Subject: New pneumatic rivet nut tool

Hello,

We sell workshop tools to vehicle body shops and small sheet-metal firms. They need a hand-held, air-powered tool that sets M6 steel rivet nuts from one side of a panel. A typical user sets about a hundred nuts a day. We expect to sell about 6,000 tools a year, as a middle-priced product.

The tool must put at least 10 kN on the nut at the lowest line pressure. Our customers' air runs from 85 to 100 psi (5.9 to 6.9 bar), and their hose couplers have a G1/4 male thread. The pulling stroke must be adjustable from 3 to 9 mm without tools. The nuts are 11 to 13 mm long, and the tool must adapt to that length. On thin sheet the user wants to slow the pull.

It is used in one hand in tight places, so please keep it under 220 mm from the front tip to the back, under 320 mm high and under 2.2 kg. The trigger should need no more than 30 N. Between jobs the tool hangs on a hook of 4 mm wire. We want 100,000 settings before an overhaul, apart from wear parts at the nose.

We have CNC turning and milling, grinding, presswork and an assembly bench. Regular suppliers do castings, forgings, mouldings, extrusions, powder-metal parts, springs, heat treatment and plating, and we buy standard hardware from catalogues.

Regards,
Product manager, workshop tools

## Design

**Ten kilonewtons from shop air**

The hard case is 10 kN on the nut at 0.59 MPa. A plain air piston would need 10,000 / 0.59 = 16,950 mm², a diameter of 147 mm. That is no hand tool. So a moderate air piston drives a thin plunger into oil, and the oil drives a small piston that pulls the mandrel.

The strength case is the other end of the air range, 0.69 MPa, with the pull running against its stop every time.

**Where the air cylinder goes**

The oil piston is 30 mm on a 14 mm shaft and the plunger is 10 mm. Plunger travel is therefore (30² − 14²) / 10² = 7.04 times mandrel travel, so a 9 mm pull takes 63 mm of plunger. In line with the head, that travel alone would take the 194 mm length to 257 mm, over the limit. The cylinder goes under the grip, and the oil tube is the grip's backbone.

The air bore is 63 mm. A 40 mm bore would make a slimmer tool, but at 0.59 MPa it gives only 741 N. Allowing 1.4 kN for spring and friction, it needs a ratio of 15.4 and 139 mm of travel for 9 mm of stroke. The longer cylinder alone would make the tool about 347 mm high, and the oil tube would have to grow as well.

With 63 mm, the oil piston gives 0.59 × 3,117 × 7.04 = 12.9 kN at the lowest pressure. The spring takes 0.66 kN and the seals an estimated 0.75 kN, which leaves 11.5 kN.

**Spinning the nut on and off**

An air motor could spin the mandrel. Behind the rear cap it would have only about 35 mm of length for motor and gears, and it needs a reversing valve. At a hundred nuts a day, I chose a 48 mm knurled knob at the back, turned by the other hand.

The spindle turns inside the hollow oil piston, in a dry bore. If spindle and piston were one piece, every turn of the knob would drag the oil seals round. A stop tube in the stroke sleeve takes the return spring's force past the spindle, so the spindle spins freely at rest.

**Setting stroke and nut length**

The rear stop is fixed: a hardened washer lands on the head's front wall. The front stop is the stroke sleeve, on an M24 × 1 thread, so one turn is 1 mm. Home against the connector it gives 2 mm, and eight turns out give 10 mm. A friction O-ring holds the setting. The nosepiece screws out of the sleeve to bring mandrel projection from 15 down to 10 mm, and a knurled nut locks it.

**Steel where the pull runs**

At 0.69 MPa the spindle carries 15.1 − 0.66 = 14.5 kN. Its M10 × 1 thread has a core of 60 mm², so the stress is 240 MPa. It is 42CrMo4, cold-headed to form the collar, with a rolled thread, then hardened and ground with a 1 mm radius under the collar.

The reaction returns through nosepiece, sleeve and connector. The connector's thinnest section, 22.5 mm outside and 19.5 mm inside, is 99 mm² and sees 146 MPa in C45.

The oil reaches 0.69 × 63² / 10² = 27.4 MPa. The head is 42CrMo4, and its 3 mm wall round the 30 mm bore sees 27.4 × (18² + 15²) / (18² − 15²) = 152 MPa. O-rings with PTFE back-up rings seal shaft, rim and plunger.

**Getting everything home again**

The return spring has 4 mm wire and a rate of 31 N/mm. At the longest stroke setting it pushes with 350 N. Less about 50 N for the head's seals, that is 300 / 7.04 = 43 N at the plunger, against an estimated 20 N of drag there. A low-friction lip seal on the air piston keeps that drag small.

The plunger can travel 80 mm and a 10 mm pull takes 70.4. The remaining 9.6 mm is 0.75 cm³ of oil in reserve. If more is lost, a rubber bumper meets the rod guide.

**Trigger and air valve**

The valve is bolted to the front of the cylinder, so the hose stays below the hand. The trigger lifts its stem 5 mm; the exhaust shuts as the supply opens. The spring reaches 38 N and ring drag is about 18 N. With 33.5 mm to the rod and 83.5 mm to the finger, the pad needs 56 × 33.5 / 83.5 = 22 N.

Only the pad stands out at the grip's front, so the other fingers rest on fixed plastic. A quarter-turn knob in the brass inlet throttles the air.

**Making 6,000 a year**

- The air cylinder, air piston and base cap are die-cast A380, then turned. They are drawn with machining stock and draft, 0.5° outside the cylinder and 0.6° in its bore. The cylinder's port opens into a recess, clear of the piston's seal.
- The grip shells are glass-filled nylon, moulded without slides. The head's cover is nylon with two slides, for the tube slot and the bleed hole.
- The oil tube, connector, rod guide, valve plug and inlet body start as hexagon bar, so their spanner flats come with the stock.
- The trigger is sintered in one level. The hanger is stamped and the knob is cut from a ribbed extrusion.
- The plunger is C45, induction-hardened, ground and hard-chromed, because it slides through a seal at every pull.

O-rings, back-up rings, lip seal, sealing rings, washers, pins, clip, screws, M4 nuts, threaded rod and silencer are bought.

**Putting it together**

1. Seals and oil piston go into the head, then thrust washer, spindle, spring, hanger, rear cap and knob.
2. The cover slides on from the front, and the oil tube screws in through it.
3. Stop washer, lock nut, holder, mandrel and connector follow at the front.
4. The rod seal goes into the tube's foot, and the guide clamps the cylinder. Air piston with plunger and base cap close it.
5. The oil is filled and bled through a screw in the head's side, with both pistons home.
6. Trigger, valve and grip shells go on, then sleeve and nosepiece.

**Check against the brief**

- 10 kN at 5.9 bar: 11.5 kN calculated with estimated friction; to be tested.
- Air up to 6.9 bar: static stresses as above, under the yield of C45 (305 MPa) and hardened 42CrMo4; oil parts to be pressure-tested.
- G1/4 coupler: met, a female thread 12 mm deep.
- Stroke 3 to 9 mm without tools: met, 2 to 10 mm.
- Nuts of 11 to 13 mm: met, projection 10 to 15 mm.
- Slowing the pull: met by the throttle, which closes a 4 mm passage to a leak.
- One hand: missed, as the knob takes the other. Fit a motor, or ask the buyer whether the knob will do.
- Length under 220 mm: met, 194 mm at every setting.
- Height under 320 mm: met, 290 mm with the nose fully out.
- Mass under 2.2 kg: met, 1.9 kg.
- Trigger at most 30 N: about 22 N with estimated ring drag; to be tested.
- 4 mm hook: it passes the 8 mm eye, but leaves only 0.5 mm to the knob's rim; to be tested at the angle it hangs, and the eye moved outward if the wire touches.
- 100,000 settings: to be tested, above all the spindle's thread and collar. Their fatigue, and that of the head's 3.5 mm stop wall, must be worked out first.
- Middle price: not costed; parts and assembly must be priced.

**Trade-offs and open points**

- The stroke must be set with the trigger held. At rest the spring presses on the sleeve with 350 N or more.
- The throttle never shuts tight, so the hose must come off for spanner work on the nose.
- The M6 mandrel can see 14.5 kN on 20.1 mm², or 720 MPa. It is a hardened wear part; its hardness and change interval are still to be set.
- The tube's seat comes within 1.7 mm of the oil chamber's front corner. That is the place to watch in the pressure test. Its stress at 27.4 MPa must be calculated before that.
- If the oil runs low, the bumper takes the air piston's full force. Past 2 mm of crush the plunger's tip strikes the oil tube, so its crush must be calculated as well as tested.

design.py (build123d, millimetres) builds the pieces and their assembly, and ends with product, the parts list, where each made piece names the folder of its shop programs. Its other words: bodies: what moves as one, the first standing still; joins: how the copies of a body hold; joints: a tree, each at 0 in the pose drawn; after: joints that move first; holds_by: the pair that keeps a setting, or hand, or load; flexible: thin and springy; stops: copies that meet at the end of a range; followers: pushed along until they touch; springs: their two ends; order: each copy with the way it comes from, and how far; show: about six seconds of the product at work; comes_out: pulls right out; yearly: how many are made in a year; spec: the ratings, loads, sizes and flows of such a product. Part 1 of 2:

FILE: design.py
"""Pneumatic rivet nut tool: air drives a plunger into oil, the oil draws the mandrel back, and the rear knob spins it."""
from math import degrees, pi, radians, sin, tan

from build123d import *


# Threads as (major diameter, pitch); the fine ones on tubes and ports engage less than their diameter
M4, M5, M6 = (4, 0.7), (5, 0.8), (6, 1)
G14 = (13.157, 1.337)  # ISO 228 G1/4
PULL_THREAD, NOSE_THREAD, SLEEVE_THREAD, CAP_THREAD = (10, 1), (16, 1), (24, 1), (33, 1)
TUBE_THREAD, GUIDE_THREAD, BASE_THREAD = (14, 1), (20, 1), (65, 1)
PLUNGER_THREAD, PLUG_THREAD, INLET_THREAD = (8, 1), (14, 1), (12, 1)
EDGE, LEAD, RELIEF = 0.5, 0.7, 1.5  # edge break, chamfer at a thread's start, width of its relief
FIT, GRAB, LEAD_IN = 0.05, 0.04, 1.5  # what comes off a running shaft, what a pressed one gains, length of the cone that a seal enters by

# Nose; the pieces of the head run along their own z, from the front
MANDREL_OUT = 15
MANDREL_THREAD_L, MANDREL_BODY_D, MANDREL_COLLAR_D, MANDREL_COLLAR_L, MANDREL_AF, MANDREL_SHANK = 26, 8, 13, 4.5, 11, 12
NOSE_D, NOSE_FACE_D, NOSE_CONE, NOSE_HEAD, NOSE_HOLE = 18, 14, 4, 13.5, 6.5
NOSE_L, NOSE_BORE, NOSE_WALL = 33, 11, 6
NUT_D, NUT_L = 20.1, 8.5
SLEEVE_D, SLEEVE_L, SLEEVE_GAP, NECK_D, NECK_L, SLEEVE_CONE = 31, 39.5, 6, 22.5, 10.5, 2.5
SLEEVE_STOP, SLEEVE_SKIRT = 15, 11.2  # shoulder for the stop tube, plain bore over the friction ring
CONNECTOR_AF, CONNECTOR_HEX, CONNECTOR_D, CONNECTOR_TURN = 27, 6, 26, 9
CONNECTOR_FRONT, CONNECTOR_NECK, CONNECTOR_REAR, CONNECTOR_BORE = 24, 11, 7.5, 19.5
FRICTION_ROOT, FRICTION_AT = 23.5, 9.3  # friction ring, ahead of the hexagon
HOLDER_D, HOLDER_L, HOLDER_AF, HOLDER_FLAT, HOLDER_GAP, JAM_NUT_L, JAM_NUT_FLAT = 15.5, 25.2, 14, 7, 1.2, 9, 7
STOP_D, STOP_BORE, STOP_SEAT, STOP_T = 19, 16.5, 3.5, 1.6  # tube, pressed into the sleeve, and washer that take the return spring past the spindle, so that it spins free

# Knurls
KNURL_MODULE = 0.3  # the straight knurls in steel are cut with one fine hob
DIAMONDS, DIAMOND_LEAD, DIAMOND_DEPTH = 60, 168, 0.45
KNOB_RIBS, KNOB_RIB_DEPTH = 116, 0.45

# Head
HEAD_Z, HEAD_TILT, GRIP_AT = 256, 14, 100  # height, rake and station where the grip's axis meets the head's
HEAD_FRONT_D, HEAD_L = 32, 71
HEAD_D, HEAD_REAR_D, HEAD_REAR_L = 36, 37.7, 6
OIL_BORE, SHAFT_D, GALLERY_D, GALLERY_AT, CHAMBER_AT, CHAMBER_END = 30, 14, 16, 19.5, 41.5, 61
SEAL_W, SEAL_DEPTH, BACKUP_T, SHAFT_SEAL_AT, RIM_SEAL_AT = 4.6, 2.2, 1.3, 12, 1.5  # grooves for 2.5 cord
PORT_SEAT, PORT_SEAT_D = 15.5, 18.5
BLEED_AT, BLEED_DIP, BLEED_SEAT, BLEED_SEAT_D, BLEED_L, BLEED_RING_T = 34.5, 20, 14, 10, 6, 1  # fill and bleed screw, low on the head's side
PISTON_L, PISTON_RIM, END_FLOAT = 51, 8, 0.2
SPINDLE_D, SPINDLE_NOSE, SPINDLE_COLLAR_D, SPINDLE_COLLAR_L, SPINDLE_FLAT = 10, 11.5, 16, 5, 4.2
SPINDLE_FILLET, SHIM_BORE, SHIM_D, SHIM_T = 1, 12, 18, 1  # the radius under the collar carries the pull; the thrust washer clears it
RETURN_WIRE, RETURN_D, RETURN_COILS, RETURN_FREE = 4, 28.5, 5.8, 57  # 350 N at the longest stroke, 660 N and 800 MPa when pulled
COVER_D, COVER_L = 41, 55.5
COVER_LIP, COVER_SLOT_L, COVER_BLEED_D, COVER_PLAY = 2.5, 21, 11.5, 0.4
COVER_DRAFT = 0.5
HANGER_D, HANGER_T, TAB_R, TAB_AT, TAB_BLEND, EYE_D, EYE_AT = 40, 2, 8.5, 24.5, 10, 8, 24.5
CAP_D, CAP_KNURL = 36, 4
CAP_SPIGOT, CAP_L, CAP_REAR_D, CAP_BORE, CAP_END, CAP_HOLE, CAP_AF, CAP_FLAT = 11.5, 23.5, 34, 29, 1.5, 11, 32, 10
KNOB_D, KNOB_L, KNOB_BORE, KNOB_GAP = 48, 27, 39, 5.5
KNOB_WEB, SET_SCREW_L = 6.5, 12

# Air cylinder and oil tube; heights are from the floor
CYLINDER_D, CYLINDER_CORNER = 69, 7
CYLINDER_TOP, CYLINDER_DRAFT, COLLAR_D, COLLAR_TOP = 130, 0.5, 73, 27
AIR_BORE, CYLINDER_ROOF, ROOF_HOLE, SPOT_D, SPOT_DEPTH, VENT_D, VENT_Y = 63, 5, 20.5, 29, 0.3, 3, 21  # the roof is spot-faced on both sides
MOUTH_D, MOUTH_L, MOUTH_FLARE, MOUTH_CONE, RECESS_END, RECESS_CONE = 66.2, 5, 67.6, 2, 24.5, 2.5  # the port opens into a recess, clear of the piston's seal
FEED_Z, FEED_BORE, FEED_BOSS_D, FEED_CORED, BOLT_BOSS_D, BOLT_CORED, PAD_WEB = 22, 4.5, 11, (4, 16), 8, (3, 9), 3  # the pad that the valve is bolted to
BOLT_X, BOLT_RISE, BOLT_L, BOLT_IN, BOLT_TAPPED, BOLT_DRILLED, BOLT_HOLE, BOLT_SINK = 8, 22, 25, 8, 9.5, 11, 4.5, 7.5
BASE_D = 73
BASE_RIM, BASE_H, BASE_WALL, BASE_AF = 5, 16, 3.5, 19
AIR_PISTON_H, AIR_SKIRT, AIR_CROWN, AIR_HUB_D, AIR_GAP = 20, 11, 5, 16, 0.3  # the piston runs clear of the bore, on its plunger
AIR_RING_ROOT, AIR_RING_H, AIR_RING_W = 55, 5, 5.5  # a lip seal, which drags little once the air is let out
PLUNGER_D, PLUNGER_L, PLUNGER_NOSE, PLUNGER_STUD, PLUNGER_AF, PLUNGER_FLAT = 10, 114, 3, 14, 9, 7
BUMPER_D, BUMPER_HOLE, BUMPER_T = 20, 9.5, 3
GUIDE_AF, GUIDE_HEX, GUIDE_PILOT, GUIDE_THREAD_L, GUIDE_L = 24, 6, 4.5, 14, 23
TUBE_D, TUBE_BORE, TUBE_BORE_L, TUBE_SPIGOT, TUBE_PASSAGE, COPPER_T = 18, 11, 101.5, 7.5, 5, 1.5  # the spigot stays clear of the piston's shaft when the copper ring is crushed
FOOT_AF, FOOT_L, FOOT_THREAD_L = 24, 19, 10

# Grip: two shells round the oil tube and the trigger's blade; heights are from the tube's foot
GRIP_ROWS = [(-2, -35, 24, 16.5), (15, -29.5, 18.5, 14.5), (34, -30, 18.5, 15.5), (54, -31, 17, 14.5), (70, -31.5, 20, 15), (87, -30.5, 26, 15.5), (104, -27, 29, 16)]  # height, front, back, half width
GRIP_WALL, GRIP_DRAFT, GRIP_BROW, GRIP_RIB, GRIP_RIB_FRONT, GRIP_RIBS = 2.4, 1.5, 11, 1.4, -6, (24, 48, 74)
GRIP_SCREWS, GRIP_SCREW_D, GRIP_SCREW_L, GRIP_SEAT = [(13.5, 9), (14, 74), (-22, 90.5)], 2.9, 9.5, 3.3
GRIP_BOSS_D, GRIP_PILOT, GRIP_HOLE, GRIP_SINK = 5.6, 2.3, 3.2, 6

# Trigger, about its pivot: only its pad stands out of the grip, under the head, for the forefinger
PIVOT_Y, PIVOT_Z, PIVOT_D, PIVOT_L, PIVOT_HOLE = -26.5, 138, 3, 16, 3.2
LUG_L, LUG_T, LUG_X, LUG_OVER = 7.5, 4, 6.6, 5
TRIGGER_W, TRIGGER_PLAY, TRIGGER_SWING, HUB_R, ARM_TIP, ARM_TIP_T, ROCKER_D, ROCKER_HOLE = 8, 1, 9.5, 6, 5, 3, 6.5, 5
BLADE_KNEE, BLADE_ROOT, BLADE_NECK, PAD_LOW, PAD_TOP, PAD_DEPTH, PAD_HOLLOW, PAD_R = 22, 8, 4.5, 73, 94, 27, 3, 12
ROD_L, ROD_IN, ROD_OUT, ROD_PLAY, ROD_NUT_L, ARM_NUT_L = 55, 7, 1.5, 0.5, 3.2, 5  # the arm's rocker lies between two nuts on the rod

# Trigger valve; heights are from the floor
VALVE_Y, VALVE_D, VALVE_FLAT = -60, 32, 13.5
VALVE_FOOT, VALVE_L, VALVE_BARREL, VALVE_NECK_D, VALVE_BACK = 3, 88, 50, 20, 10.5  # it hangs clear of the floor
VALVE_LIFT, VALVE_TRAVEL = 5, 6  # the oil tube stops the trigger before the stem meets the plug
VALVE_BORE, VALVE_ROOM_D, THROAT, INLET_ROOM, VALVE_FLOOR, VALVE_CONE = 8, 10.5, (16, 28), (30, 37), 49, 2
STEM_RINGS, STEM_WAIST, STEM_FLANGE_D, STEM_FLANGE_T = (13.2, 26, 41), 5, 12, 2  # the exhaust shuts as the supply opens
STEM_TOP_D, STEM_GUIDE_D, STEM_AF, STEM_FLAT, STEM_TAPPED, STEM_DRILLED = 7.85, 9.2, 7, 5, 9, 11
RING_ROOT, STEM_RING_ROOT, RING_W, FACE_RING_D, FACE_RING_DEPTH = 5.5, 5.3, 2, 8.5, 1.15  # grooves for 1.5 cord: tight on the throttle, easy on the stem, and on a face
PLUG_AF, PLUG_HEX, PLUG_IN, PLUG_TAPPED = 17, 4, 7, 8.5
PORT_DRILLED, PORT_TAPPED, BREATHER_D, BREATHER_AT = 9, 7.5, 2, 60
SILENCER_L, EXHAUST_TAPPED, EXHAUST_DRILLED = 6, 11, 13
VALVE_WIRE, VALVE_SPRING_D, VALVE_COILS, VALVE_FREE = 1.2, 12, 11, 54

# Inlet throttle, from the valve body outward
INLET_AF, INLET_HEX, INLET_COLLAR_D, INLET_COLLAR_L, TAP_AT, TAP_D, TAP_T, WASHER_T = 19, 27.5, 18, 3.5, 9.5, 20, 4, 1.5
INLET_STUD, HOSE_THREAD_L, HOSE_BORE_L, TAP_HOLE, TAP_RINGS, TAP_TAIL, CLIP_D, CLIP_T, CLIP_GROOVE = 7.5, 12, 14.5, 4, 6, 2.5, 6, 0.7, 0.8
TAP_TURN, TAP_PIN_AT, TAP_PIN_D, TAP_PIN_L, TAP_PIN_IN, TAP_SLOT_W, TAP_SLOT_DEPTH = 90, 6.5, 2, 6, 4.3, 2.5, 2  # a pin in a slot under the knob ends its turn

# Stations along the head, from the nosepiece's face
SLEEVE_S = NOSE_HEAD + NUT_L
HEX_S = SLEEVE_S + SLEEVE_L + SLEEVE_GAP
HEAD_S = HEX_S + CONNECTOR_HEX
HANGER_S = HEAD_S + HEAD_L
COVER_S = HANGER_S - COVER_PLAY - COVER_L
CAP_S = HANGER_S + HANGER_T
KNOB_S = CAP_S + KNOB_GAP
STOP_S = SLEEVE_S + SLEEVE_STOP
HOLDER_S = STOP_S + HOLDER_GAP
JAM_S = HOLDER_S + HOLDER_L
SPINDLE_S = JAM_S - SPINDLE_NOSE
PISTON_S = JAM_S + JAM_NUT_L + STOP_T
SPRING_S = PISTON_S + PISTON_L
SCREW_S = KNOB_S + KNOB_L - KNOB_WEB / 2
STROKE = 2 + SLEEVE_GAP  # 2 with the sleeve home
STROKE_SPARE = SPRING_S - PISTON_RIM - HEAD_S - CHAMBER_AT  # two more turns give 10, where the piston lands on the chamber's floor
STOP_L = PISTON_S - STOP_T - STOP_S + STOP_SEAT
HEAD_STOP = PISTON_S + STROKE - HEAD_S  # the wall that the stop washer meets
HEAD_STEP = COVER_S + COVER_LIP - HEAD_S
MANDREL_SEAT = MANDREL_OUT + HOLDER_S
SPINDLE_COLLAR, SPINDLE_L = SPRING_S + END_FLOAT + SHIM_T - SPINDLE_S, KNOB_S + KNOB_L - SPINDLE_S
COVER_BORE = HEAD_D + COVER_PLAY
COVER_MOUTH = COVER_BORE + 2 * (COVER_L - COVER_LIP) * tan(radians(2 * COVER_DRAFT))
COVER_SLOT_AT = GRIP_AT - COVER_S + HEAD_REAR_D / 2 * tan(radians(HEAD_TILT))
SPINDLE_THREAD_L = SPINDLE_NOSE + JAM_NUT_L + RELIEF
RETURN_FITTED = CAP_S + CAP_L - CAP_END - SPRING_S

RATIO = (OIL_BORE**2 - SHAFT_D**2) / PLUNGER_D**2  # plunger travel to mandrel travel
CEILING = CYLINDER_TOP - CYLINDER_ROOF
GUIDE_Z = CEILING - GUIDE_HEX
CROWN_Z = BASE_H + AIR_PISTON_H + STROKE_SPARE * RATIO  # at the longest stroke the air piston rests on the base cap
AIR_TRAVEL = GUIDE_Z - BUMPER_T - CROWN_Z  # 9.6 more than the stroke takes: the oil's reserve
TUBE_L = HEAD_Z - PORT_SEAT - COPPER_T - CYLINDER_TOP
GLAND_AT, GLAND_D = GUIDE_Z + GUIDE_L - CYLINDER_TOP, PLUNGER_D + 2 * SEAL_DEPTH
GRIP_Z = CYLINDER_TOP + FOOT_L
FEED_Y = VALVE_Y + VALVE_BACK
BOLT_GRIP = BOLT_L - BOLT_IN
TAP_SLOT_END = degrees((TAP_SLOT_W - TAP_PIN_D) / 2 / TAP_PIN_AT)
INLET_AT = sum(INLET_ROOM) / 2
VALVE_FITTED = VALVE_L - PLUG_IN - VALVE_FLOOR - STEM_FLANGE_T
ROD_Y = VALVE_Y - PIVOT_Y
ROCKER_RISE = -ROD_Y * tan(radians(TRIGGER_SWING / 2))  # it swings evenly about the pivot's height
REST_NUT_Z = PIVOT_Z - ROCKER_RISE - ROCKER_D / 2
PULL_NUT_Z = REST_NUT_Z + ROCKER_D + ROD_PLAY
ROD_TOP = PULL_NUT_Z + ARM_NUT_L + ROD_OUT
STEM_TOP = ROD_TOP - ROD_L + ROD_IN

HEAD = Pos(0, 0, HEAD_Z) * Rot(-90 - HEAD_TILT, 0, 0) * Pos(0, 0, -GRIP_AT)  # z runs rearward, y down
VALVE = Pos(0, VALVE_Y, 0)
INLET = VALVE * Pos(-VALVE_FLAT - WASHER_T, 0, INLET_AT) * Rot(90, -90, 0)  # z runs outward, y up
TAP = VALVE * Pos(-VALVE_FLAT - WASHER_T - TAP_AT, 0, INLET_AT)
FEED = Pos(0, FEED_Y, FEED_Z) * Rot(90, 180, 0)  # the cylinder's port, z inward, y up
BOLTS = [Pos(side * BOLT_X, rise) for rise in (0, BOLT_RISE) for side in (1, -1)]
BLEED = Pos(0, 0, BLEED_AT) * Rot(0, 0, BLEED_DIP) * Rot(0, 90, 0)  # in the head, z outward
COVER_BLEED = Pos(0, (HEAD_D + COVER_D) / 4 * sin(radians(BLEED_DIP)), HEAD_S + BLEED_AT - COVER_S) * Rot(0, 90, 0)
TAP_PIN = Pos(0, INLET_AF / 2, TAP_AT - TAP_PIN_AT) * Rot(90, 0, 0)  # in the inlet body, z inward
GRIP_BOSSES = [Pos(0, y, z) * Rot(0, 90, 0) for y, z in GRIP_SCREWS]  # z outward from the seam
ROCKER = Pos(ROD_Y, ROCKER_RISE) * Rot(0, 0, -TRIGGER_SWING / 2) * Rot(90, 0, 0)  # the rod's hole in the trigger, z downward
VALVE_FEED = Pos(0, VALVE_BACK, FEED_Z) * Rot(90, 0, 0)  # the ports in the valve body, z inward
VALVE_INLET = Pos(-VALVE_FLAT, 0, INLET_AT) * Rot(0, 90, 0)


def turned(*corners, mode=Mode.ADD, at=Location()):
    """Revolves corners (diameter, z) about z."""
    with BuildSketch(Plane.XZ) as section:
        Polygon(*dict.fromkeys((d / 2, z) for d, z in corners), align=None)
    add(at * revolve(section.sketch, Axis.Z, mode=Mode.PRIVATE), mode=mode)


def boss(d, z0, z1, c0=0, c1=0, **how):
    """A cylinder with chamfers c0 and c1 at its ends."""
    turned((0, z0), (d - 2 * c0, z0), (d, z0 + abs(c0)), (d, z1 - abs(c1)), (d - 2 * c1, z1), (0, z1), **how)


def bore(d, z0, z1, c0=0, c1=0, **how):
    """A hole with countersinks c0 and c1 at its ends."""
    boss(d, z0, z1, -c0, -c1, mode=Mode.SUBTRACT, **how)


def cone(d0, d1, z0, z1, **how):
    turned((0, z0), (d0, z0), (d1, z1), (0, z1), **how)


def drilled(d, mouth, floor, angle=140, **how):
    """A blind hole that ends in the drill's point."""
    point = d / 2 / tan(radians(angle / 2)) * (1 if floor > mouth else -1)
    turned((0, mouth), (d, mouth), (d, floor), (0, floor + point), mode=Mode.SUBTRACT, **how)


def groove(root, z, width):
    turned((root, z), (root + 20, z), (root + 20, z + width), (root, z + width), mode=Mode.SUBTRACT)


def tapping(thread):
    """The drill for a tap."""
    return round(thread[0] - thread[1], 1)


def stud(thread, shoulder, tip):
    """A male thread with a relief at its shoulder."""
    d, pitch = thread
    start = shoulder + (RELIEF if tip > shoulder else -RELIEF)
    boss(d - 1.5 * pitch, *sorted((shoulder, start)))
    boss(d, *sorted((start, tip)), 0.75 * pitch, 0.75 * pitch)


def socket(thread, mouth, floor):
    """A female thread with a relief at its floor."""
    bore(thread[0], *sorted((mouth, floor)))
    bore(thread[0] + 0.3, *sorted((floor, floor + (RELIEF if mouth > floor else -RELIEF))))


def hexagon(af, z0, z1, both_ends=True):
    """A hexagon with its corners turned off at 30 degrees; its flats face y."""
    with BuildPart() as prism:
        with BuildSketch(Plane.XY.offset(z0)):
            RegularPolygon(af / 2, 6, major_radius=False)
        extrude(amount=z1 - z0)
        face, wide = af - 0.1, 1.2 * af
        deep = (wide - face) / 2 * tan(radians(30))
        turned((0, z0), (face, z0), (wide, z0 + deep), (wide, z1 - deep), (face if both_ends else wide, z1), (0, z1), mode=Mode.INTERSECT)
    add(prism.part)


def flats(af, z0, z1, sides=(1, -1)):
    with Locations(*[(0, side * (af / 2 + 5), (z0 + z1) / 2) for side in sides]):
        Box(40, 10, z1 - z0, mode=Mode.SUBTRACT)


def knurl_teeth(d):
    return round(d / KNURL_MODULE) - 2


def straight_knurl(d, z0, z1, count=None, depth=2.25 * KNURL_MODULE, half=0.42):
    count = count or knurl_teeth(d)
    with BuildSketch(Plane.XY.offset(z0)) as grooves:
        with PolarLocations(d / 2, count, 180 / count):
            Polygon((-depth, half / 6), (-depth, -half / 6), (0.05, -half), (0.05, half), align=None)
    extrude(grooves.sketch, amount=z1 - z0, dir=(0, 0, 1), mode=Mode.SUBTRACT)


def diamond_knurl(d, z0, z1):
    """A drum of pyramids between right- and left-hand grooves, which cross on +x at z0."""
    rise, root = DIAMOND_LEAD / DIAMONDS / 2, d / 2 - DIAMOND_DEPTH
    rows = int((z1 - z0) / rise) + 2

    def node(step, row, r=root):
        return Vector(r, 0, z0 + (row - 1) * rise).rotate(Axis.Z, step * 180 / DIAMONDS)

    facets = []
    for k in range(rows + 1):
        foot = [node(k - 1, k), node(k, k - 1), node(k + 1, k), node(k, k + 1)]
        facets += [(node(k, k, d / 2), a, b) for a, b in zip(foot, foot[1:] + foot[:1])]
    for k, end in ((0, -1), (rows, rows + 1)):
        facets += [(node(k, end), middle, node(k + 2, end)) for middle in (node(k + 1, k), node(0, end, 0))]
    faces = [Face(Wire.make_polygon(corners)) for corners in facets]
    return Solid(Shell([face.rotate(Axis.Z, k * 360 / DIAMONDS) for face in faces for k in range(DIAMONDS)]))


def drafted(d, length, angle):
    """The diameter d after a length of draft."""
    return d + 2 * length * tan(radians(angle))


def port(station):
    """The oil tube's axis, pointing down, in a piece of the head that starts at this station."""
    return Pos(0, 0, GRIP_AT - station) * Rot(HEAD_TILT - 90, 0, 0)


def make_mandrel():
    collar = MANDREL_SEAT - MANDREL_COLLAR_L
    with BuildPart() as mandrel:
        boss(M6[0], 0, MANDREL_THREAD_L + RELIEF, LEAD)  # ISO M6, for the rivet nut
        cone(M6[0], MANDREL_BODY_D, MANDREL_THREAD_L + RELIEF, MANDREL_THREAD_L + 2 * RELIEF)
        boss(MANDREL_BODY_D, MANDREL_THREAD_L + 2 * RELIEF, collar)
        boss(MANDREL_COLLAR_D, collar, MANDREL_SEAT, EDGE)
        stud(PULL_THREAD, MANDREL_SEAT, MANDREL_SEAT + MANDREL_SHANK)
        flats(MANDREL_AF, collar, MANDREL_SEAT)
    return mandrel.part


def make_nosepiece():
    with BuildPart() as nose:
        cone(NOSE_FACE_D, NOSE_D, 0, NOSE_CONE)
        boss(NOSE_D, NOSE_CONE, NOSE_HEAD, 0, 0.3)
        stud(NOSE_THREAD, NOSE_HEAD, NOSE_L)
        bore(NOSE_HOLE, 0, NOSE_L)
        drilled(NOSE_BORE, NOSE_L, NOSE_WALL)
        straight_knurl(NOSE_D, 0, NOSE_HEAD)
    return nose.part


def make_nose_lock_nut():
    with BuildPart() as nut:
        boss(NUT_D, 0, NUT_L, LEAD, LEAD)
        bore(NOSE_THREAD[0], 0, NUT_L)
        straight_knurl(NUT_D, 0, NUT_L)
    return nut.part

def make_stroke_sleeve(knurled=True):
    barrel = NECK_L + SLEEVE_CONE
    with BuildPart() as sleeve:
        turned((0, 0), (NECK_D - 3.5, 0), (NECK_D - 1, 1.5), (NECK_D, 4.5), (NECK_D, NECK_L), (SLEEVE_D, barrel), (0, barrel))
        boss(SLEEVE_D, barrel, SLEEVE_L, 0, LEAD)
        bore(NOSE_THREAD[0], 0, SLEEVE_STOP)
        bore(STOP_D, SLEEVE_STOP - STOP_SEAT, SLEEVE_STOP)
        socket(SLEEVE_THREAD, SLEEVE_L, SLEEVE_STOP)
        bore(CONNECTOR_D, SLEEVE_L - SLEEVE_SKIRT, SLEEVE_L, 0, 0.3)
        if knurled:
            add(diamond_knurl(SLEEVE_D, 0, SLEEVE_L), mode=Mode.INTERSECT)
    return sleeve.part


def make_connector():
    """The hexagon's front face is at z = 0."""
    with BuildPart() as connector:
        hexagon(CONNECTOR_AF, 0, CONNECTOR_HEX, both_ends=False)
        boss(CONNECTOR_D - 2 * FIT, -CONNECTOR_NECK, 0)
        groove(FRICTION_ROOT, -FRICTION_AT - RING_W / 2, RING_W)
        stud(SLEEVE_THREAD, -CONNECTOR_NECK, -CONNECTOR_FRONT)
        stud(SLEEVE_THREAD, CONNECTOR_HEX, CONNECTOR_HEX + CONNECTOR_REAR)
        bore(CONNECTOR_BORE, -CONNECTOR_FRONT, CONNECTOR_HEX + CONNECTOR_REAR)
    return connector.part


def threaded_bush(length, flat):
    with BuildPart() as bush:
        boss(HOLDER_D, 0, length, 0.3, 0.3)
        bore(PULL_THREAD[0], 0, length)
        flats(HOLDER_AF, 0, flat)
    return bush.part


def make_holder():
    return threaded_bush(HOLDER_L, HOLDER_FLAT)


def make_holder_lock_nut():
    return threaded_bush(JAM_NUT_L, JAM_NUT_FLAT)


def make_stop_tube():
    with BuildPart() as tube:
        boss(STOP_D + GRAB, 0, STOP_L, 0.3, 0.3)
        bore(STOP_BORE, 0, STOP_L)
    return tube.part


def make_spindle():
    with BuildPart() as spindle:
        boss(PULL_THREAD[0], 0, SPINDLE_THREAD_L, LEAD)
        boss(SPINDLE_D - FIT, SPINDLE_THREAD_L, SPINDLE_L, 0, EDGE)
        boss(SPINDLE_COLLAR_D, SPINDLE_COLLAR, SPINDLE_COLLAR + SPINDLE_COLLAR_L, 0.3, EDGE)
        fillet(spindle.edges().filter_by_position(Axis.Z, SPINDLE_COLLAR - 0.1, SPINDLE_COLLAR + 0.1).sort_by(SortBy.LENGTH)[0], SPINDLE_FILLET)
        flats(2 * SPINDLE_FLAT, SPINDLE_L - KNOB_WEB, SPINDLE_L, sides=(1,))
    return spindle.part


def make_oil_piston():
    rim = PISTON_L - PISTON_RIM
    with BuildPart() as piston:
        cone(SHAFT_D - 1, SHAFT_D - FIT, 0, LEAD_IN)  # lead-in for the seal
        boss(SHAFT_D - FIT, LEAD_IN, rim)
        boss(OIL_BORE - FIT, rim, PISTON_L, 0.3, 0.3)
        groove(OIL_BORE - 2 * SEAL_DEPTH, rim + RIM_SEAL_AT, SEAL_W)
        bore(SPINDLE_D, 0, PISTON_L, 0, EDGE)
    return piston.part


def make_head():
    with BuildPart() as head:
        boss(HEAD_FRONT_D, 0, HEAD_STEP, EDGE)
        boss(HEAD_D, HEAD_STEP, HEAD_L, LEAD, 0.3)
        boss(HEAD_REAR_D, HEAD_L - HEAD_REAR_L, HEAD_L, 0.3, 0.3)  # centres the cover
        socket(SLEEVE_THREAD, 0, HEAD_STOP)
        bore(SHAFT_D, HEAD_STOP, GALLERY_AT)
        bore(SHAFT_D + 2 * SEAL_DEPTH, SHAFT_SEAL_AT, SHAFT_SEAL_AT + SEAL_W)
        bore(GALLERY_D, GALLERY_AT, CHAMBER_AT)
        bore(OIL_BORE, CHAMBER_AT, CHAMBER_END)
        cone(OIL_BORE, OIL_BORE + 2, CHAMBER_END - LEAD_IN, CHAMBER_END, mode=Mode.SUBTRACT)  # lead-in for the seal
        socket(CAP_THREAD, HEAD_L, CHAMBER_END)
        bore(TUBE_THREAD[0], 0, PORT_SEAT, at=port(HEAD_S))
        bore(PORT_SEAT_D, PORT_SEAT, HEAD_D, at=port(HEAD_S))
        bore(M5[0], 0, BLEED_SEAT, at=BLEED)
        bore(BLEED_SEAT_D, BLEED_SEAT, HEAD_D, at=BLEED)
    return head.part


def make_cover():
    with BuildPart() as cover:
        cone(COVER_D, drafted(COVER_D, COVER_L, COVER_DRAFT), 0, COVER_L)
        fillet(cover.edges().group_by(Axis.Z)[0], 1)
        cone(COVER_BORE, COVER_MOUTH, COVER_LIP, COVER_L, mode=Mode.SUBTRACT)
        fillet(cover.edges().filter_by_position(Axis.Z, COVER_LIP, COVER_LIP), 0.6)
        bore(HEAD_FRONT_D + COVER_PLAY, 0, COVER_LIP)
        with BuildSketch(Plane.XZ):  # for the oil tube
            with Locations((0, COVER_SLOT_AT)):
                SlotOverall(COVER_SLOT_L, PORT_SEAT_D, rotation=90)
        extrude(amount=-COVER_D, mode=Mode.SUBTRACT)
        bore(COVER_BLEED_D, 0, COVER_D, at=COVER_BLEED)  # for the bleed screw
    return cover.part


def make_hanger():
    with BuildPart() as hanger:
        with BuildSketch() as blank:
            Circle(HANGER_D / 2)
            with Locations((0, -TAB_AT / 2)):
                SlotCenterToCenter(TAB_AT, 2 * TAB_R, rotation=90)
            fillet(blank.vertices().filter_by_position(Axis.Y, -HANGER_D / 2, -TAB_R), TAB_BLEND)
            Circle(CAP_THREAD[0] / 2 + 0.1, mode=Mode.SUBTRACT)
            with Locations((0, -EYE_AT)):
                Circle(EYE_D / 2, mode=Mode.SUBTRACT)
        extrude(amount=HANGER_T)
    return hanger.part


def make_rear_cap():
    """The face that clamps the hanger is at z = 0."""
    with BuildPart() as cap:
        boss(CAP_D, 0, CAP_KNURL, EDGE, EDGE)
        stud(CAP_THREAD, 0, -CAP_SPIGOT)
        boss(CAP_REAR_D, CAP_KNURL, CAP_L, 0, EDGE)
        bore(CAP_BORE, -CAP_SPIGOT, CAP_L - CAP_END)
        bore(CAP_HOLE, 0, CAP_L)
        straight_knurl(CAP_D, 0, CAP_KNURL)
        flats(CAP_AF, CAP_L - CAP_FLAT, CAP_L)
    return cap.part


def make_knob():
    screw = Pos(0, 0, SCREW_S - KNOB_S) * Rot(-90, 0, 0)
    with BuildPart() as knob:
        boss(KNOB_D, 0, KNOB_L, 1.5, 1)
        bore(KNOB_BORE, 0, KNOB_L - KNOB_WEB, EDGE)
        bore(SPINDLE_D, 0, KNOB_L)
        bore(M4[0], 0, KNOB_D, at=screw)
        straight_knurl(KNOB_D, 0, KNOB_L, KNOB_RIBS, KNOB_RIB_DEPTH, 0.5)
    return knob.part


def make_oil_tube():
    with BuildPart() as tube:
        hexagon(FOOT_AF, 0, FOOT_L)
        boss(TUBE_D, FOOT_L, TUBE_L)
        stud(TUBE_THREAD, TUBE_L, TUBE_L + TUBE_SPIGOT)
        socket(GUIDE_THREAD, 0, FOOT_THREAD_L)
        cone(GLAND_D + 1, GLAND_D, FOOT_THREAD_L, FOOT_THREAD_L + LEAD_IN, mode=Mode.SUBTRACT)  # lead-in for the seal
        bore(GLAND_D, 0, GLAND_AT + SEAL_W)
        drilled(TUBE_BORE, 0, TUBE_BORE_L)
        bore(TUBE_PASSAGE, 0, TUBE_L + TUBE_SPIGOT)
    return tube.part


def across(y0, y1, z0, z1, draft, wide=FOOT_AF, mode=Mode.ADD):
    """A block that runs out to both sides of the grip's seam, and narrows by its draft."""
    with BuildSketch(Plane.YZ, mode=Mode.PRIVATE) as outline:
        Polygon((y0, z0), (y1, z0), (y1, z1), (y0, z1), align=None)
    add(extrude(Plane.YZ * outline.sketch_local, wide, both=True, taper=draft, mode=Mode.PRIVATE), mode=mode)


def grip_body(inset=0):
    with BuildPart() as body:
        for z, front, back, half in GRIP_ROWS:
            with BuildSketch(Plane.XY.offset(z)):
                with Locations((0, (front + back) / 2)):
                    Ellipse(half - inset, (back - front) / 2 - inset)
        loft()
        across(-HEAD_Z, HEAD_Z, inset, HEAD_Z, GRIP_DRAFT, mode=Mode.INTERSECT)
    return body.part


def grip_openings():
    """The room that head, cover, oil tube and trigger take out of the grip."""
    on_head, pivot, half = Pos(0, 0, -GRIP_Z) * HEAD, PIVOT_Z - GRIP_Z, TRIGGER_W / 2 + TRIGGER_PLAY
    with BuildPart() as room:
        cone(COVER_D, drafted(COVER_D, COVER_L, COVER_DRAFT), -COVER_PLAY, COVER_L, at=on_head * Pos(0, 0, COVER_S))
        boss(HEAD_FRONT_D + COVER_PLAY, HEX_S, COVER_S, at=on_head)
        boss(TUBE_D, -FOOT_L, HEAD_Z - GRIP_Z)
        across(PIVOT_Y - GRIP_WALL, 0, -FOOT_L, GRIP_WALL + TRIGGER_PLAY, GRIP_DRAFT, half)
        across(PIVOT_Y - PAD_DEPTH, PIVOT_Y + TRIGGER_PLAY, pivot + PAD_LOW - TRIGGER_PLAY, pivot + PAD_TOP + 2 * TRIGGER_PLAY, GRIP_DRAFT, half)
    return room.part


def grip_shell(boss_d):
    """The half on +x."""
    with BuildPart() as shell:
        add(grip_body())
        with BuildPart(mode=Mode.SUBTRACT):
            add(grip_body(GRIP_WALL))
            for z in GRIP_RIBS:
                across(GRIP_RIB_FRONT, HEAD_D, z - GRIP_RIB / 2, z + GRIP_RIB / 2, -GRIP_DRAFT / 2, mode=Mode.SUBTRACT)
            for place in GRIP_BOSSES:
                cone(boss_d, drafted(boss_d, FOOT_AF, GRIP_DRAFT / 2), 0, FOOT_AF, at=place, mode=Mode.SUBTRACT)
        add(grip_openings(), mode=Mode.SUBTRACT)
        split(bisect_by=Plane(Pos(0, 0, -GRIP_Z) * HEAD * Pos(0, GRIP_BROW) * Rot(-90, 0, 0)))
        split(bisect_by=Plane.YZ)
    return shell.part


def make_grip():
    with BuildPart() as grip:
        add(grip_shell(GRIP_BOSS_D))
        for place in GRIP_BOSSES:
            bore(GRIP_PILOT, 0, GRIP_SCREW_L - GRIP_SEAT + 0.8, at=place)
    return grip.part


def grip_wells():
    """For the heads of the screws."""
    with BuildPart() as wells:
        for place in GRIP_BOSSES:
            cone(GRIP_SINK, drafted(GRIP_SINK, FOOT_AF, GRIP_DRAFT / 2), GRIP_SEAT, FOOT_AF, at=place)
    return wells.part


def make_grip_cover():
    with BuildPart() as cover:
        add(grip_shell(GRIP_SINK + GRIP_WALL))
        add(grip_wells(), mode=Mode.SUBTRACT)
        for place in GRIP_BOSSES:
            bore(GRIP_HOLE, 0, GRIP_SEAT, at=place)
        mirror(about=Plane.YZ, mode=Mode.REPLACE)
    return cover.part


def make_rod_guide():
    with BuildPart() as guide:
        hexagon(GUIDE_AF, 0, GUIDE_HEX)
        boss(ROOF_HOLE - FIT, GUIDE_HEX, GUIDE_HEX + GUIDE_PILOT, 0, 0.3)  # centres the plunger on the air bore
        stud(GUIDE_THREAD, GUIDE_HEX + GUIDE_PILOT, GUIDE_HEX + GUIDE_THREAD_L)
        boss(GLAND_D - 2 * FIT, GUIDE_HEX, GUIDE_L)  # backs the rod seal
        bore(PLUNGER_D, 0, GUIDE_L, EDGE)
    return guide.part


def cast_air_cylinder():
    """The casting stands at its height in the tool, and parts at the port."""
    top, ceiling, shoulder, reach = CYLINDER_TOP + SPOT_DEPTH, CEILING - SPOT_DEPTH, COLLAR_TOP + COLLAR_D - CYLINDER_D, -FEED_Y - AIR_BORE / 3
    with BuildPart() as casting:
        turned((0, BASE_RIM), (drafted(COLLAR_D, BASE_RIM - FEED_Z, 1.2), BASE_RIM), (COLLAR_D, FEED_Z), (drafted(COLLAR_D, FEED_Z - COLLAR_TOP, 2), COLLAR_TOP),
               (CYLINDER_D, shoulder), (drafted(CYLINDER_D, shoulder - top, CYLINDER_DRAFT), top), (0, top))
        fillet(casting.edges().group_by(Axis.Z)[-1], CYLINDER_CORNER)
        for place, d, (cored, deep) in [(Pos(), FEED_BOSS_D, FEED_CORED), *[(bolt, BOLT_BOSS_D, BOLT_CORED) for bolt in BOLTS]]:  # bosses for the valve
            cone(d, drafted(d, reach, 1.5), 0, reach, at=FEED * place)
            cone(cored, drafted(cored, -deep, 2.5), 0, deep, mode=Mode.SUBTRACT, at=FEED * place)
        with BuildSketch(Plane(FEED)):  # webs between them
            with Locations((BOLT_X, BOLT_RISE / 2), (-BOLT_X, BOLT_RISE / 2)):
                Rectangle(PAD_WEB, BOLT_RISE - BOLT_HOLE)
            with Locations((0, BOLT_RISE)):
                Rectangle(2 * BOLT_X - BOLT_HOLE, PAD_WEB)
        extrude(amount=reach, taper=-1.5)
        with BuildSketch(Plane.XY.offset(PIVOT_Z + LUG_OVER)):  # lugs for the trigger
            with Locations((LUG_X, PIVOT_Y), (-LUG_X, PIVOT_Y)):
                RectangleRounded(LUG_T, LUG_L, 1)
        extrude(amount=GUIDE_Z - PIVOT_Z - LUG_OVER, taper=-1.5)
        with BuildPart(mode=Mode.SUBTRACT) as room:
            cone(AIR_BORE, drafted(AIR_BORE, BASE_RIM - ceiling, 0.6), BASE_RIM, ceiling)
            fillet(room.edges().group_by(Axis.Z)[-1], CYLINDER_CORNER - CYLINDER_ROOF)
    return casting.part


def make_air_cylinder():
    recess = BASE_THREAD[0] + 0.3
    with BuildPart() as cylinder:
        add(cast_air_cylinder())
        cone(MOUTH_FLARE, MOUTH_D, BASE_RIM, BASE_RIM + MOUTH_CONE, mode=Mode.SUBTRACT)  # lead-in for the base ring
        bore(MOUTH_D, BASE_RIM, BASE_RIM + MOUTH_L)
        bore(BASE_THREAD[0], BASE_RIM, BASE_H)
        bore(recess, BASE_H, RECESS_END)
        cone(recess, AIR_BORE, RECESS_END, RECESS_END + RECESS_CONE, mode=Mode.SUBTRACT)  # lead-in for the piston's ring
        bore(AIR_BORE, BASE_RIM, GUIDE_Z)
        cone(AIR_BORE, AIR_BORE - 4, GUIDE_Z, GUIDE_Z + 2, mode=Mode.SUBTRACT)
        bore(SPOT_D, GUIDE_Z, CEILING)
        bore(ROOF_HOLE, CEILING, CYLINDER_TOP)
        bore(SPOT_D, CYLINDER_TOP, PIVOT_Z)
        for place in BOLTS:
            bore(M4[0], 0, BOLT_TAPPED, at=FEED * place)
            drilled(tapping(M4), 0, BOLT_DRILLED, 118, at=FEED * place)
        bore(FEED_BORE, 0, -FEED_Y, at=FEED)
        bore(VENT_D, GUIDE_Z, PIVOT_Z, at=Pos(0, VENT_Y))
        bore(PIVOT_D, -PIVOT_L, PIVOT_L, at=Pos(0, PIVOT_Y, PIVOT_Z) * Rot(0, 90, 0))
    return cylinder.part


def cast_base_cap():
    hollow, floor = AIR_BORE - 2 * BASE_WALL + 1, BASE_H - BASE_WALL
    with BuildPart() as casting:
        cone(BASE_D - EDGE, BASE_D, 0, BASE_RIM + EDGE)
        fillet(casting.edges().group_by(Axis.Z)[0], 1)
        cone(MOUTH_D + 0.6, BASE_THREAD[0] + 0.7, BASE_RIM, BASE_H + EDGE)
        fillet(casting.edges().filter_by_position(Axis.Z, BASE_RIM + 0.1, BASE_RIM + 1).sort_by(SortBy.LENGTH)[0], 0.8)
        with BuildPart(mode=Mode.SUBTRACT) as room:
            cone(hollow, drafted(hollow, -floor, 3), 0, floor)
            fillet(room.edges().group_by(Axis.Z)[-1], 1.5)
        with BuildSketch(Plane.XY.offset(floor)):  # for a spanner
            RegularPolygon(BASE_AF / 2, 6, major_radius=False)
        extrude(amount=1 - floor, taper=1.5)
        cone(BASE_AF - 8.5, BASE_AF - 7, 1 + BASE_WALL, BASE_H + EDGE, mode=Mode.SUBTRACT)
        fillet(casting.edges().filter_by_position(Axis.Z, 1 + BASE_WALL, 1 + BASE_WALL) + casting.edges().filter_by(Plane.XY).filter_by(GeomType.LINE).group_by(Axis.Z)[-1], 1)
    return casting.part


def make_base_cap():
    with BuildPart() as cap:
        add(cast_base_cap())
        turned((0, 0), (BASE_D + 1, 0), (BASE_D + 1, BASE_RIM), (MOUTH_D - 0.2, BASE_RIM), (MOUTH_D - 0.2, BASE_RIM + MOUTH_CONE), (BASE_THREAD[0], BASE_RIM + MOUTH_CONE),
               (BASE_THREAD[0], BASE_H - LEAD), (BASE_THREAD[0] - 2 * LEAD, BASE_H), (0, BASE_H), mode=Mode.INTERSECT)
        groove(AIR_BORE, BASE_RIM + MOUTH_CONE, MOUTH_L - MOUTH_CONE)
    return cap.part

def cast_air_piston():
    hem, under, top = AIR_PISTON_H - AIR_SKIRT, AIR_PISTON_H - AIR_CROWN, AIR_PISTON_H + EDGE
    inside = AIR_RING_ROOT - 3.5
    with BuildPart() as casting:
        turned((0, 0), (AIR_HUB_D - 1.5, 0), (AIR_HUB_D, under), (inside - 1, under), (inside, hem), (AIR_BORE + 0.7, hem), (AIR_BORE, top), (0, top))
        fillet(casting.edges().filter_by(GeomType.CIRCLE).filter_by_position(Axis.Z, under - 0.1, under + 0.1), 1.5)
        cone(6.2, 4.5, 0, top, mode=Mode.SUBTRACT)
    return casting.part


def make_air_piston():
    with BuildPart() as piston:
        add(cast_air_piston())
        boss(AIR_BORE - 2 * AIR_GAP, 0, AIR_PISTON_H, 0, EDGE, mode=Mode.INTERSECT)
        groove(AIR_RING_ROOT, AIR_PISTON_H - (AIR_SKIRT + AIR_RING_W) / 2, AIR_RING_W)
        bore(PLUNGER_THREAD[0], 0, AIR_PISTON_H)
    return piston.part


def make_plunger():
    """The shoulder that sits on the air piston is at z = 0."""
    with BuildPart() as plunger:
        stud(PLUNGER_THREAD, 0, -PLUNGER_STUD)
        boss(PLUNGER_D - FIT, 0, PLUNGER_L - PLUNGER_NOSE)
        cone(PLUNGER_D - FIT, PLUNGER_D - 2.2, PLUNGER_L - PLUNGER_NOSE, PLUNGER_L)  # lead-in for the rod seal
        flats(PLUNGER_AF, 0, PLUNGER_FLAT)  # these never reach the seal
    return plunger.part


def make_ring(inside, outside, high):
    with BuildPart() as ring:
        boss(outside, 0, high)
        bore(inside, 0, high)
    return ring.part


def make_bumper():
    return make_ring(BUMPER_HOLE, BUMPER_D, BUMPER_T)


def pressed_trigger():
    """Drawn squeezed against the oil tube, with x toward the grip and y up."""
    heel, tip = -TUBE_D / 2 - PIVOT_Y, ROD_Y - ARM_TIP
    back, face = heel - TRIGGER_PLAY, heel - PAD_DEPTH
    with BuildPart() as trigger:
        with BuildSketch() as lever:
            Polygon((tip, ROCKER_RISE - ARM_TIP_T / 2), (HUB_R / 2, -HUB_R), (back, BLADE_KNEE), (back, PAD_LOW), (heel, PAD_TOP - PAD_HOLLOW), (heel, PAD_TOP), (face, PAD_TOP), (face, PAD_LOW),
                    (back - BLADE_NECK, PAD_LOW), (back - BLADE_ROOT, BLADE_KNEE), (-HUB_R / 2, HUB_R), (tip, ROCKER_RISE + ARM_TIP_T / 2), align=None)
            fillet(lever.vertices().filter_by_position(Axis.Y, -HUB_R - 1, BLADE_KNEE + 1).filter_by_position(Axis.X, -HUB_R, heel), HUB_R)
            with Locations((face + PAD_HOLLOW - PAD_R, (PAD_LOW + PAD_TOP) / 2)):
                Circle(PAD_R, mode=Mode.SUBTRACT)
            with Locations((ROD_Y, ROCKER_RISE)):
                Circle(ROCKER_D / 2)
            fillet(lever.vertices().sort_by_distance((ROD_Y, ROCKER_RISE))[:4], 1.5)
            fillet(lever.vertices().group_by(Axis.X)[0] + lever.vertices().filter_by_position(Axis.Y, PAD_LOW - 1, PAD_TOP + 1), 1.2)
            Circle(PIVOT_HOLE / 2, mode=Mode.SUBTRACT)
        extrude(amount=TRIGGER_W / 2, both=True)
    return trigger.part


def make_trigger():
    with BuildPart() as trigger:
        add(pressed_trigger())
        bore(ROCKER_HOLE, -ROCKER_D, ROCKER_D, at=ROCKER)
    return trigger.part


def make_valve_body():
    with BuildPart() as body:
        boss(VALVE_D, VALVE_FOOT, VALVE_BARREL, 1, 1)
        boss(VALVE_NECK_D, VALVE_BARREL, VALVE_L, 0, EDGE)
        bore(G14[0], VALVE_FOOT, EXHAUST_TAPPED)  # ISO 228 G1/4, for the silencer
        turned((0, 0), (tapping(G14), 0), (tapping(G14), EXHAUST_DRILLED), (VALVE_BORE, THROAT[0]),  # exhaust
               (VALVE_BORE, THROAT[1]), (VALVE_ROOM_D, INLET_ROOM[0]), (VALVE_ROOM_D, INLET_ROOM[1]), (VALVE_BORE, INLET_ROOM[1] + VALVE_CONE),  # supply
               (0, INLET_ROOM[1] + VALVE_CONE), mode=Mode.SUBTRACT)
        bore(VALVE_BORE, 0, VALVE_FLOOR, 0, EDGE)
        bore(PLUG_THREAD[0] - 1, VALVE_FLOOR, VALVE_L)
        bore(PLUG_THREAD[0], VALVE_L - PLUG_TAPPED, VALVE_L)
        with Locations(VALVE_FEED, VALVE_INLET):
            Box(2 * VALVE_L, 2 * VALVE_L, VALVE_D, align=(Align.CENTER, Align.CENTER, Align.MAX), mode=Mode.SUBTRACT)
        bore(INLET_THREAD[0], 0, PORT_TAPPED, at=VALVE_INLET)
        bore(tapping(INLET_THREAD), 0, PORT_DRILLED, at=VALVE_INLET)
        bore(FACE_RING_D, 0, FACE_RING_DEPTH, at=VALVE_FEED)
        for z, d in ((FEED_Z, TAP_HOLE), (BREATHER_AT, BREATHER_D)):  # the breather vents the spring's room
            bore(d, 0, VALVE_D, at=Pos(0, 0, z) * Rot(-90, 0, 0))
        for place in BOLTS:
            bore(BOLT_HOLE, 0, BOLT_GRIP, at=VALVE_FEED * place)
            bore(BOLT_SINK, BOLT_GRIP, VALVE_D, at=VALVE_FEED * place)
    return body.part


def make_valve_stem():
    """Drawn at rest, at its height in the tool."""
    shoulder = VALVE_L - PLUG_IN - VALVE_TRAVEL
    with BuildPart() as stem:
        boss(STEM_WAIST, STEM_RINGS[0], STEM_RINGS[-1])
        for z in STEM_RINGS:
            boss(VALVE_BORE - FIT, z - RING_W, z + RING_W)
            groove(STEM_RING_ROOT, z - RING_W / 2, RING_W)
        boss(VALVE_BORE - FIT, STEM_RINGS[-1] + RING_W, VALVE_FLOOR)
        boss(STEM_GUIDE_D, VALVE_FLOOR, shoulder)
        boss(STEM_FLANGE_D, VALVE_FLOOR, VALVE_FLOOR + STEM_FLANGE_T)
        boss(STEM_TOP_D, shoulder, STEM_TOP, 0, 0.3)
        flats(STEM_AF, STEM_TOP - STEM_FLAT, STEM_TOP)
        bore(M4[0], STEM_TOP - STEM_TAPPED, STEM_TOP)
        drilled(tapping(M4), STEM_TOP, STEM_TOP - STEM_DRILLED)
    return stem.part


def make_valve_plug():
    with BuildPart() as plug:
        hexagon(PLUG_AF, 0, PLUG_HEX)
        stud(PLUG_THREAD, 0, -PLUG_IN)
        bore(VALVE_BORE, -PLUG_IN, PLUG_HEX)  # guides the stem
    return plug.part


def make_inlet_body():
    end = INLET_HEX + INLET_COLLAR_L
    with BuildPart() as body:
        hexagon(INLET_AF, 0, INLET_HEX)
        boss(INLET_COLLAR_D, INLET_HEX, end, 0, EDGE)
        stud(INLET_THREAD, 0, -INLET_STUD)
        bore(G14[0], end - HOSE_THREAD_L, end)  # ISO 228 G1/4, for the hose coupler
        drilled(tapping(G14), end, end - HOSE_BORE_L)
        bore(TAP_HOLE, -INLET_STUD, end)
        bore(VALVE_BORE, -INLET_AF / 2, INLET_AF / 2, 0, EDGE, at=Pos(0, 0, TAP_AT) * Rot(-90, 0, 0))
        drilled(TAP_PIN_D, 0, TAP_PIN_IN, 118, at=TAP_PIN)
    return body.part


def make_inlet_knob():
    """Its cross hole is at z = 0, drawn open."""
    half = INLET_AF / 2 + FIT
    with BuildPart() as knob:
        boss(TAP_D, half, half + TAP_T, 0.3, EDGE)
        boss(VALVE_BORE - FIT, -half - TAP_TAIL, half, EDGE)
        for z in (-TAP_RINGS, TAP_RINGS):
            groove(RING_ROOT, z - RING_W / 2, RING_W)
        groove(CLIP_D, -half - CLIP_GROOVE, CLIP_GROOVE)
        bore(TAP_HOLE, -VALVE_BORE, VALVE_BORE, at=Rot(0, 90, 0))
        with BuildSketch(Plane.XY.offset(half)):
            with BuildLine():
                path = CenterArc((0, 0), TAP_PIN_AT, TAP_SLOT_END - TAP_TURN, TAP_TURN - 2 * TAP_SLOT_END)
            SlotArc(path, TAP_SLOT_W)
        extrude(amount=TAP_SLOT_DEPTH, mode=Mode.SUBTRACT)
    return knob.part


def make_return_spring():
    return make_ring(RETURN_D - 2 * RETURN_WIRE, RETURN_D, RETURN_FITTED)


def make_valve_spring():
    return make_ring(VALVE_SPRING_D - 2 * VALVE_WIRE, VALVE_SPRING_D, VALVE_FITTED)


# Bought seals as (inside, cord) and other bought pieces
O_RINGS = {"Friction ring": (23.5, 1.5), "Shaft seal": (13.5, 2.5), "Rim seal": (25.5, 2.5), "Rod seal": (9.5, 2.5), "Base ring": (63, 2), "Valve ring": (5.5, 1.5)}


def make_o_ring(name):
    inside, cord = O_RINGS[name]
    with BuildPart() as ring:
        Torus((inside + cord) / 2, cord / 2)
    return ring.part


def make_back_up_ring(inside):
    with BuildPart() as ring:
        add(make_ring(inside, inside + 2 * SEAL_DEPTH, BACKUP_T))
        Box(inside, 0.3, 2 * BACKUP_T, align=(Align.MIN, Align.CENTER, Align.CENTER), mode=Mode.SUBTRACT)
    return ring.part


def make_nut(high=ROD_NUT_L):
    """M4; a higher one has a collar with a nylon insert."""
    with BuildPart() as nut:
        hexagon(7, 0, ROD_NUT_L)
        if high > ROD_NUT_L:
            cone(6.6, 5.6, ROD_NUT_L, high)
        bore(M4[0], 0, high)
    return nut.part


def make_set_screw():
    with BuildPart() as screw:
        boss(M4[0], -SET_SCREW_L, 0, EDGE)
        with BuildSketch():
            RegularPolygon(1, 6, major_radius=False)
        extrude(amount=-2.5, mode=Mode.SUBTRACT)
    return screw.part


def make_air_piston_ring():
    """Drawn as fitted; its lips open downward, to the air."""
    middle = (AIR_BORE + AIR_RING_ROOT) / 2
    with BuildPart() as ring:
        turned((AIR_RING_ROOT + 0.8, 0), (AIR_BORE - 0.8, 0), (AIR_BORE, 1 - AIR_RING_H), (AIR_BORE - 0.6, -AIR_RING_H), (AIR_BORE - 1.6, -AIR_RING_H), (middle, -2),
               (AIR_RING_ROOT + 1.6, -AIR_RING_H), (AIR_RING_ROOT + 0.6, -AIR_RING_H), (AIR_RING_ROOT, 1 - AIR_RING_H))
    return ring.part


def make_silencer():
    with BuildPart() as silencer:
        boss(G14[0], 0, SILENCER_L, LEAD, LEAD)
        bore(VALVE_BORE, SILENCER_L / 2, SILENCER_L)
        Box(G14[0], 1.6, SILENCER_L / 2, mode=Mode.SUBTRACT)
    return silencer.part


def make_bleed_screw():
    with BuildPart() as screw:
        boss(M5[0], -BLEED_L, 0, 0.6)
        turned((0, 0), (9.5, 0), (9.5, 0.4), (8.6, 1.1), (6.6, 2.1), (3.8, 2.75), (0, 2.75))
        with BuildSketch(Plane.XY.offset(2.75)):
            RegularPolygon(1.5, 6, major_radius=False)
        extrude(amount=-2, mode=Mode.SUBTRACT)
    return screw.part


def make_grip_screw():
    with BuildPart() as screw:
        turned((0, -GRIP_SCREW_L), (0.6, -GRIP_SCREW_L), (GRIP_SCREW_D, 2.3 - GRIP_SCREW_L), (GRIP_SCREW_D, 0), (5.5, 0), (5.5, 1.4), (3.6, 2.4), (0, 2.4))
        with BuildSketch(Plane.XY.offset(2.4)):
            Rectangle(2.8, 0.7)
            Rectangle(0.7, 2.8)
        extrude(amount=-1.5, mode=Mode.SUBTRACT)
    return screw.part


def make_valve_bolt():
    with BuildPart() as bolt:
        boss(M4[0], -BOLT_L, 0, EDGE)
        boss(7, 0, 4, 0, 0.4)
        with BuildSketch(Plane.XY.offset(4)):
            RegularPolygon(1.5, 6, major_radius=False)
        extrude(amount=-2.2, mode=Mode.SUBTRACT)
    return bolt.part


def make_pull_rod():
    with BuildPart() as rod:
        boss(M4[0], -ROD_L, 0, EDGE)
    return rod.part


def make_spring_pin(d, length):
    with BuildPart() as pin:
        boss(d, -length / 2, length / 2, d / 10, d / 10)
        bore(0.6 * d, -length / 2, length / 2)
        Box(d / 8, d, length, align=(Align.CENTER, Align.MAX, Align.CENTER), mode=Mode.SUBTRACT)
    return pin.part


def make_e_clip():
    with BuildPart() as clip:
        add(make_ring(CLIP_D, 12, CLIP_T))
        Box(12, 5.3, 2 * CLIP_T, align=(Align.MIN, Align.CENTER, Align.CENTER), mode=Mode.SUBTRACT)
    return clip.part


def head(station):
    return HEAD * Pos(0, 0, station)


if __name__ == "__main__":
    valve_ring, ring_room = make_o_ring("Valve ring"), (SEAL_W - BACKUP_T) / 2
    shaft_groove, rim_groove = HEAD_S + SHAFT_SEAL_AT, SPRING_S - PISTON_RIM + RIM_SEAL_AT
    assembly = Compound(children=[
        head(-MANDREL_OUT) * make_mandrel(),  # Mandrel
        head(0) * make_nosepiece(),  # Nosepiece
        head(NOSE_HEAD) * make_nose_lock_nut(),  # Nose lock nut
        head(SLEEVE_S) * make_stroke_sleeve(),  # Stroke sleeve
        head(HEX_S) * Rot(0, 0, CONNECTOR_TURN) * make_connector(),  # Connector
        head(HEX_S - FRICTION_AT) * make_o_ring("Friction ring"),  # Friction ring
        head(HOLDER_S) * make_holder(),  # Holder
        head(JAM_S) * make_holder_lock_nut(),  # Holder lock nut
        head(STOP_S - STOP_SEAT) * make_stop_tube(),  # Stop tube
        head(PISTON_S - STOP_T) * make_ring(10.5, 18, STOP_T),  # Stop washer
        head(SPINDLE_S) * make_spindle(),  # Spindle
        head(SPRING_S + END_FLOAT) * make_ring(SHIM_BORE + FIT, SHIM_D, SHIM_T),  # Thrust washer
        head(PISTON_S) * make_oil_piston(),  # Oil piston
        head(HEAD_S) * make_head(),  # Head
        head(HEAD_S) * BLEED * Pos(0, 0, BLEED_SEAT) * make_ring(5.2, 9, BLEED_RING_T),  # Bleed ring
        head(HEAD_S) * BLEED * Pos(0, 0, BLEED_SEAT + BLEED_RING_T) * make_bleed_screw(),  # Bleed screw
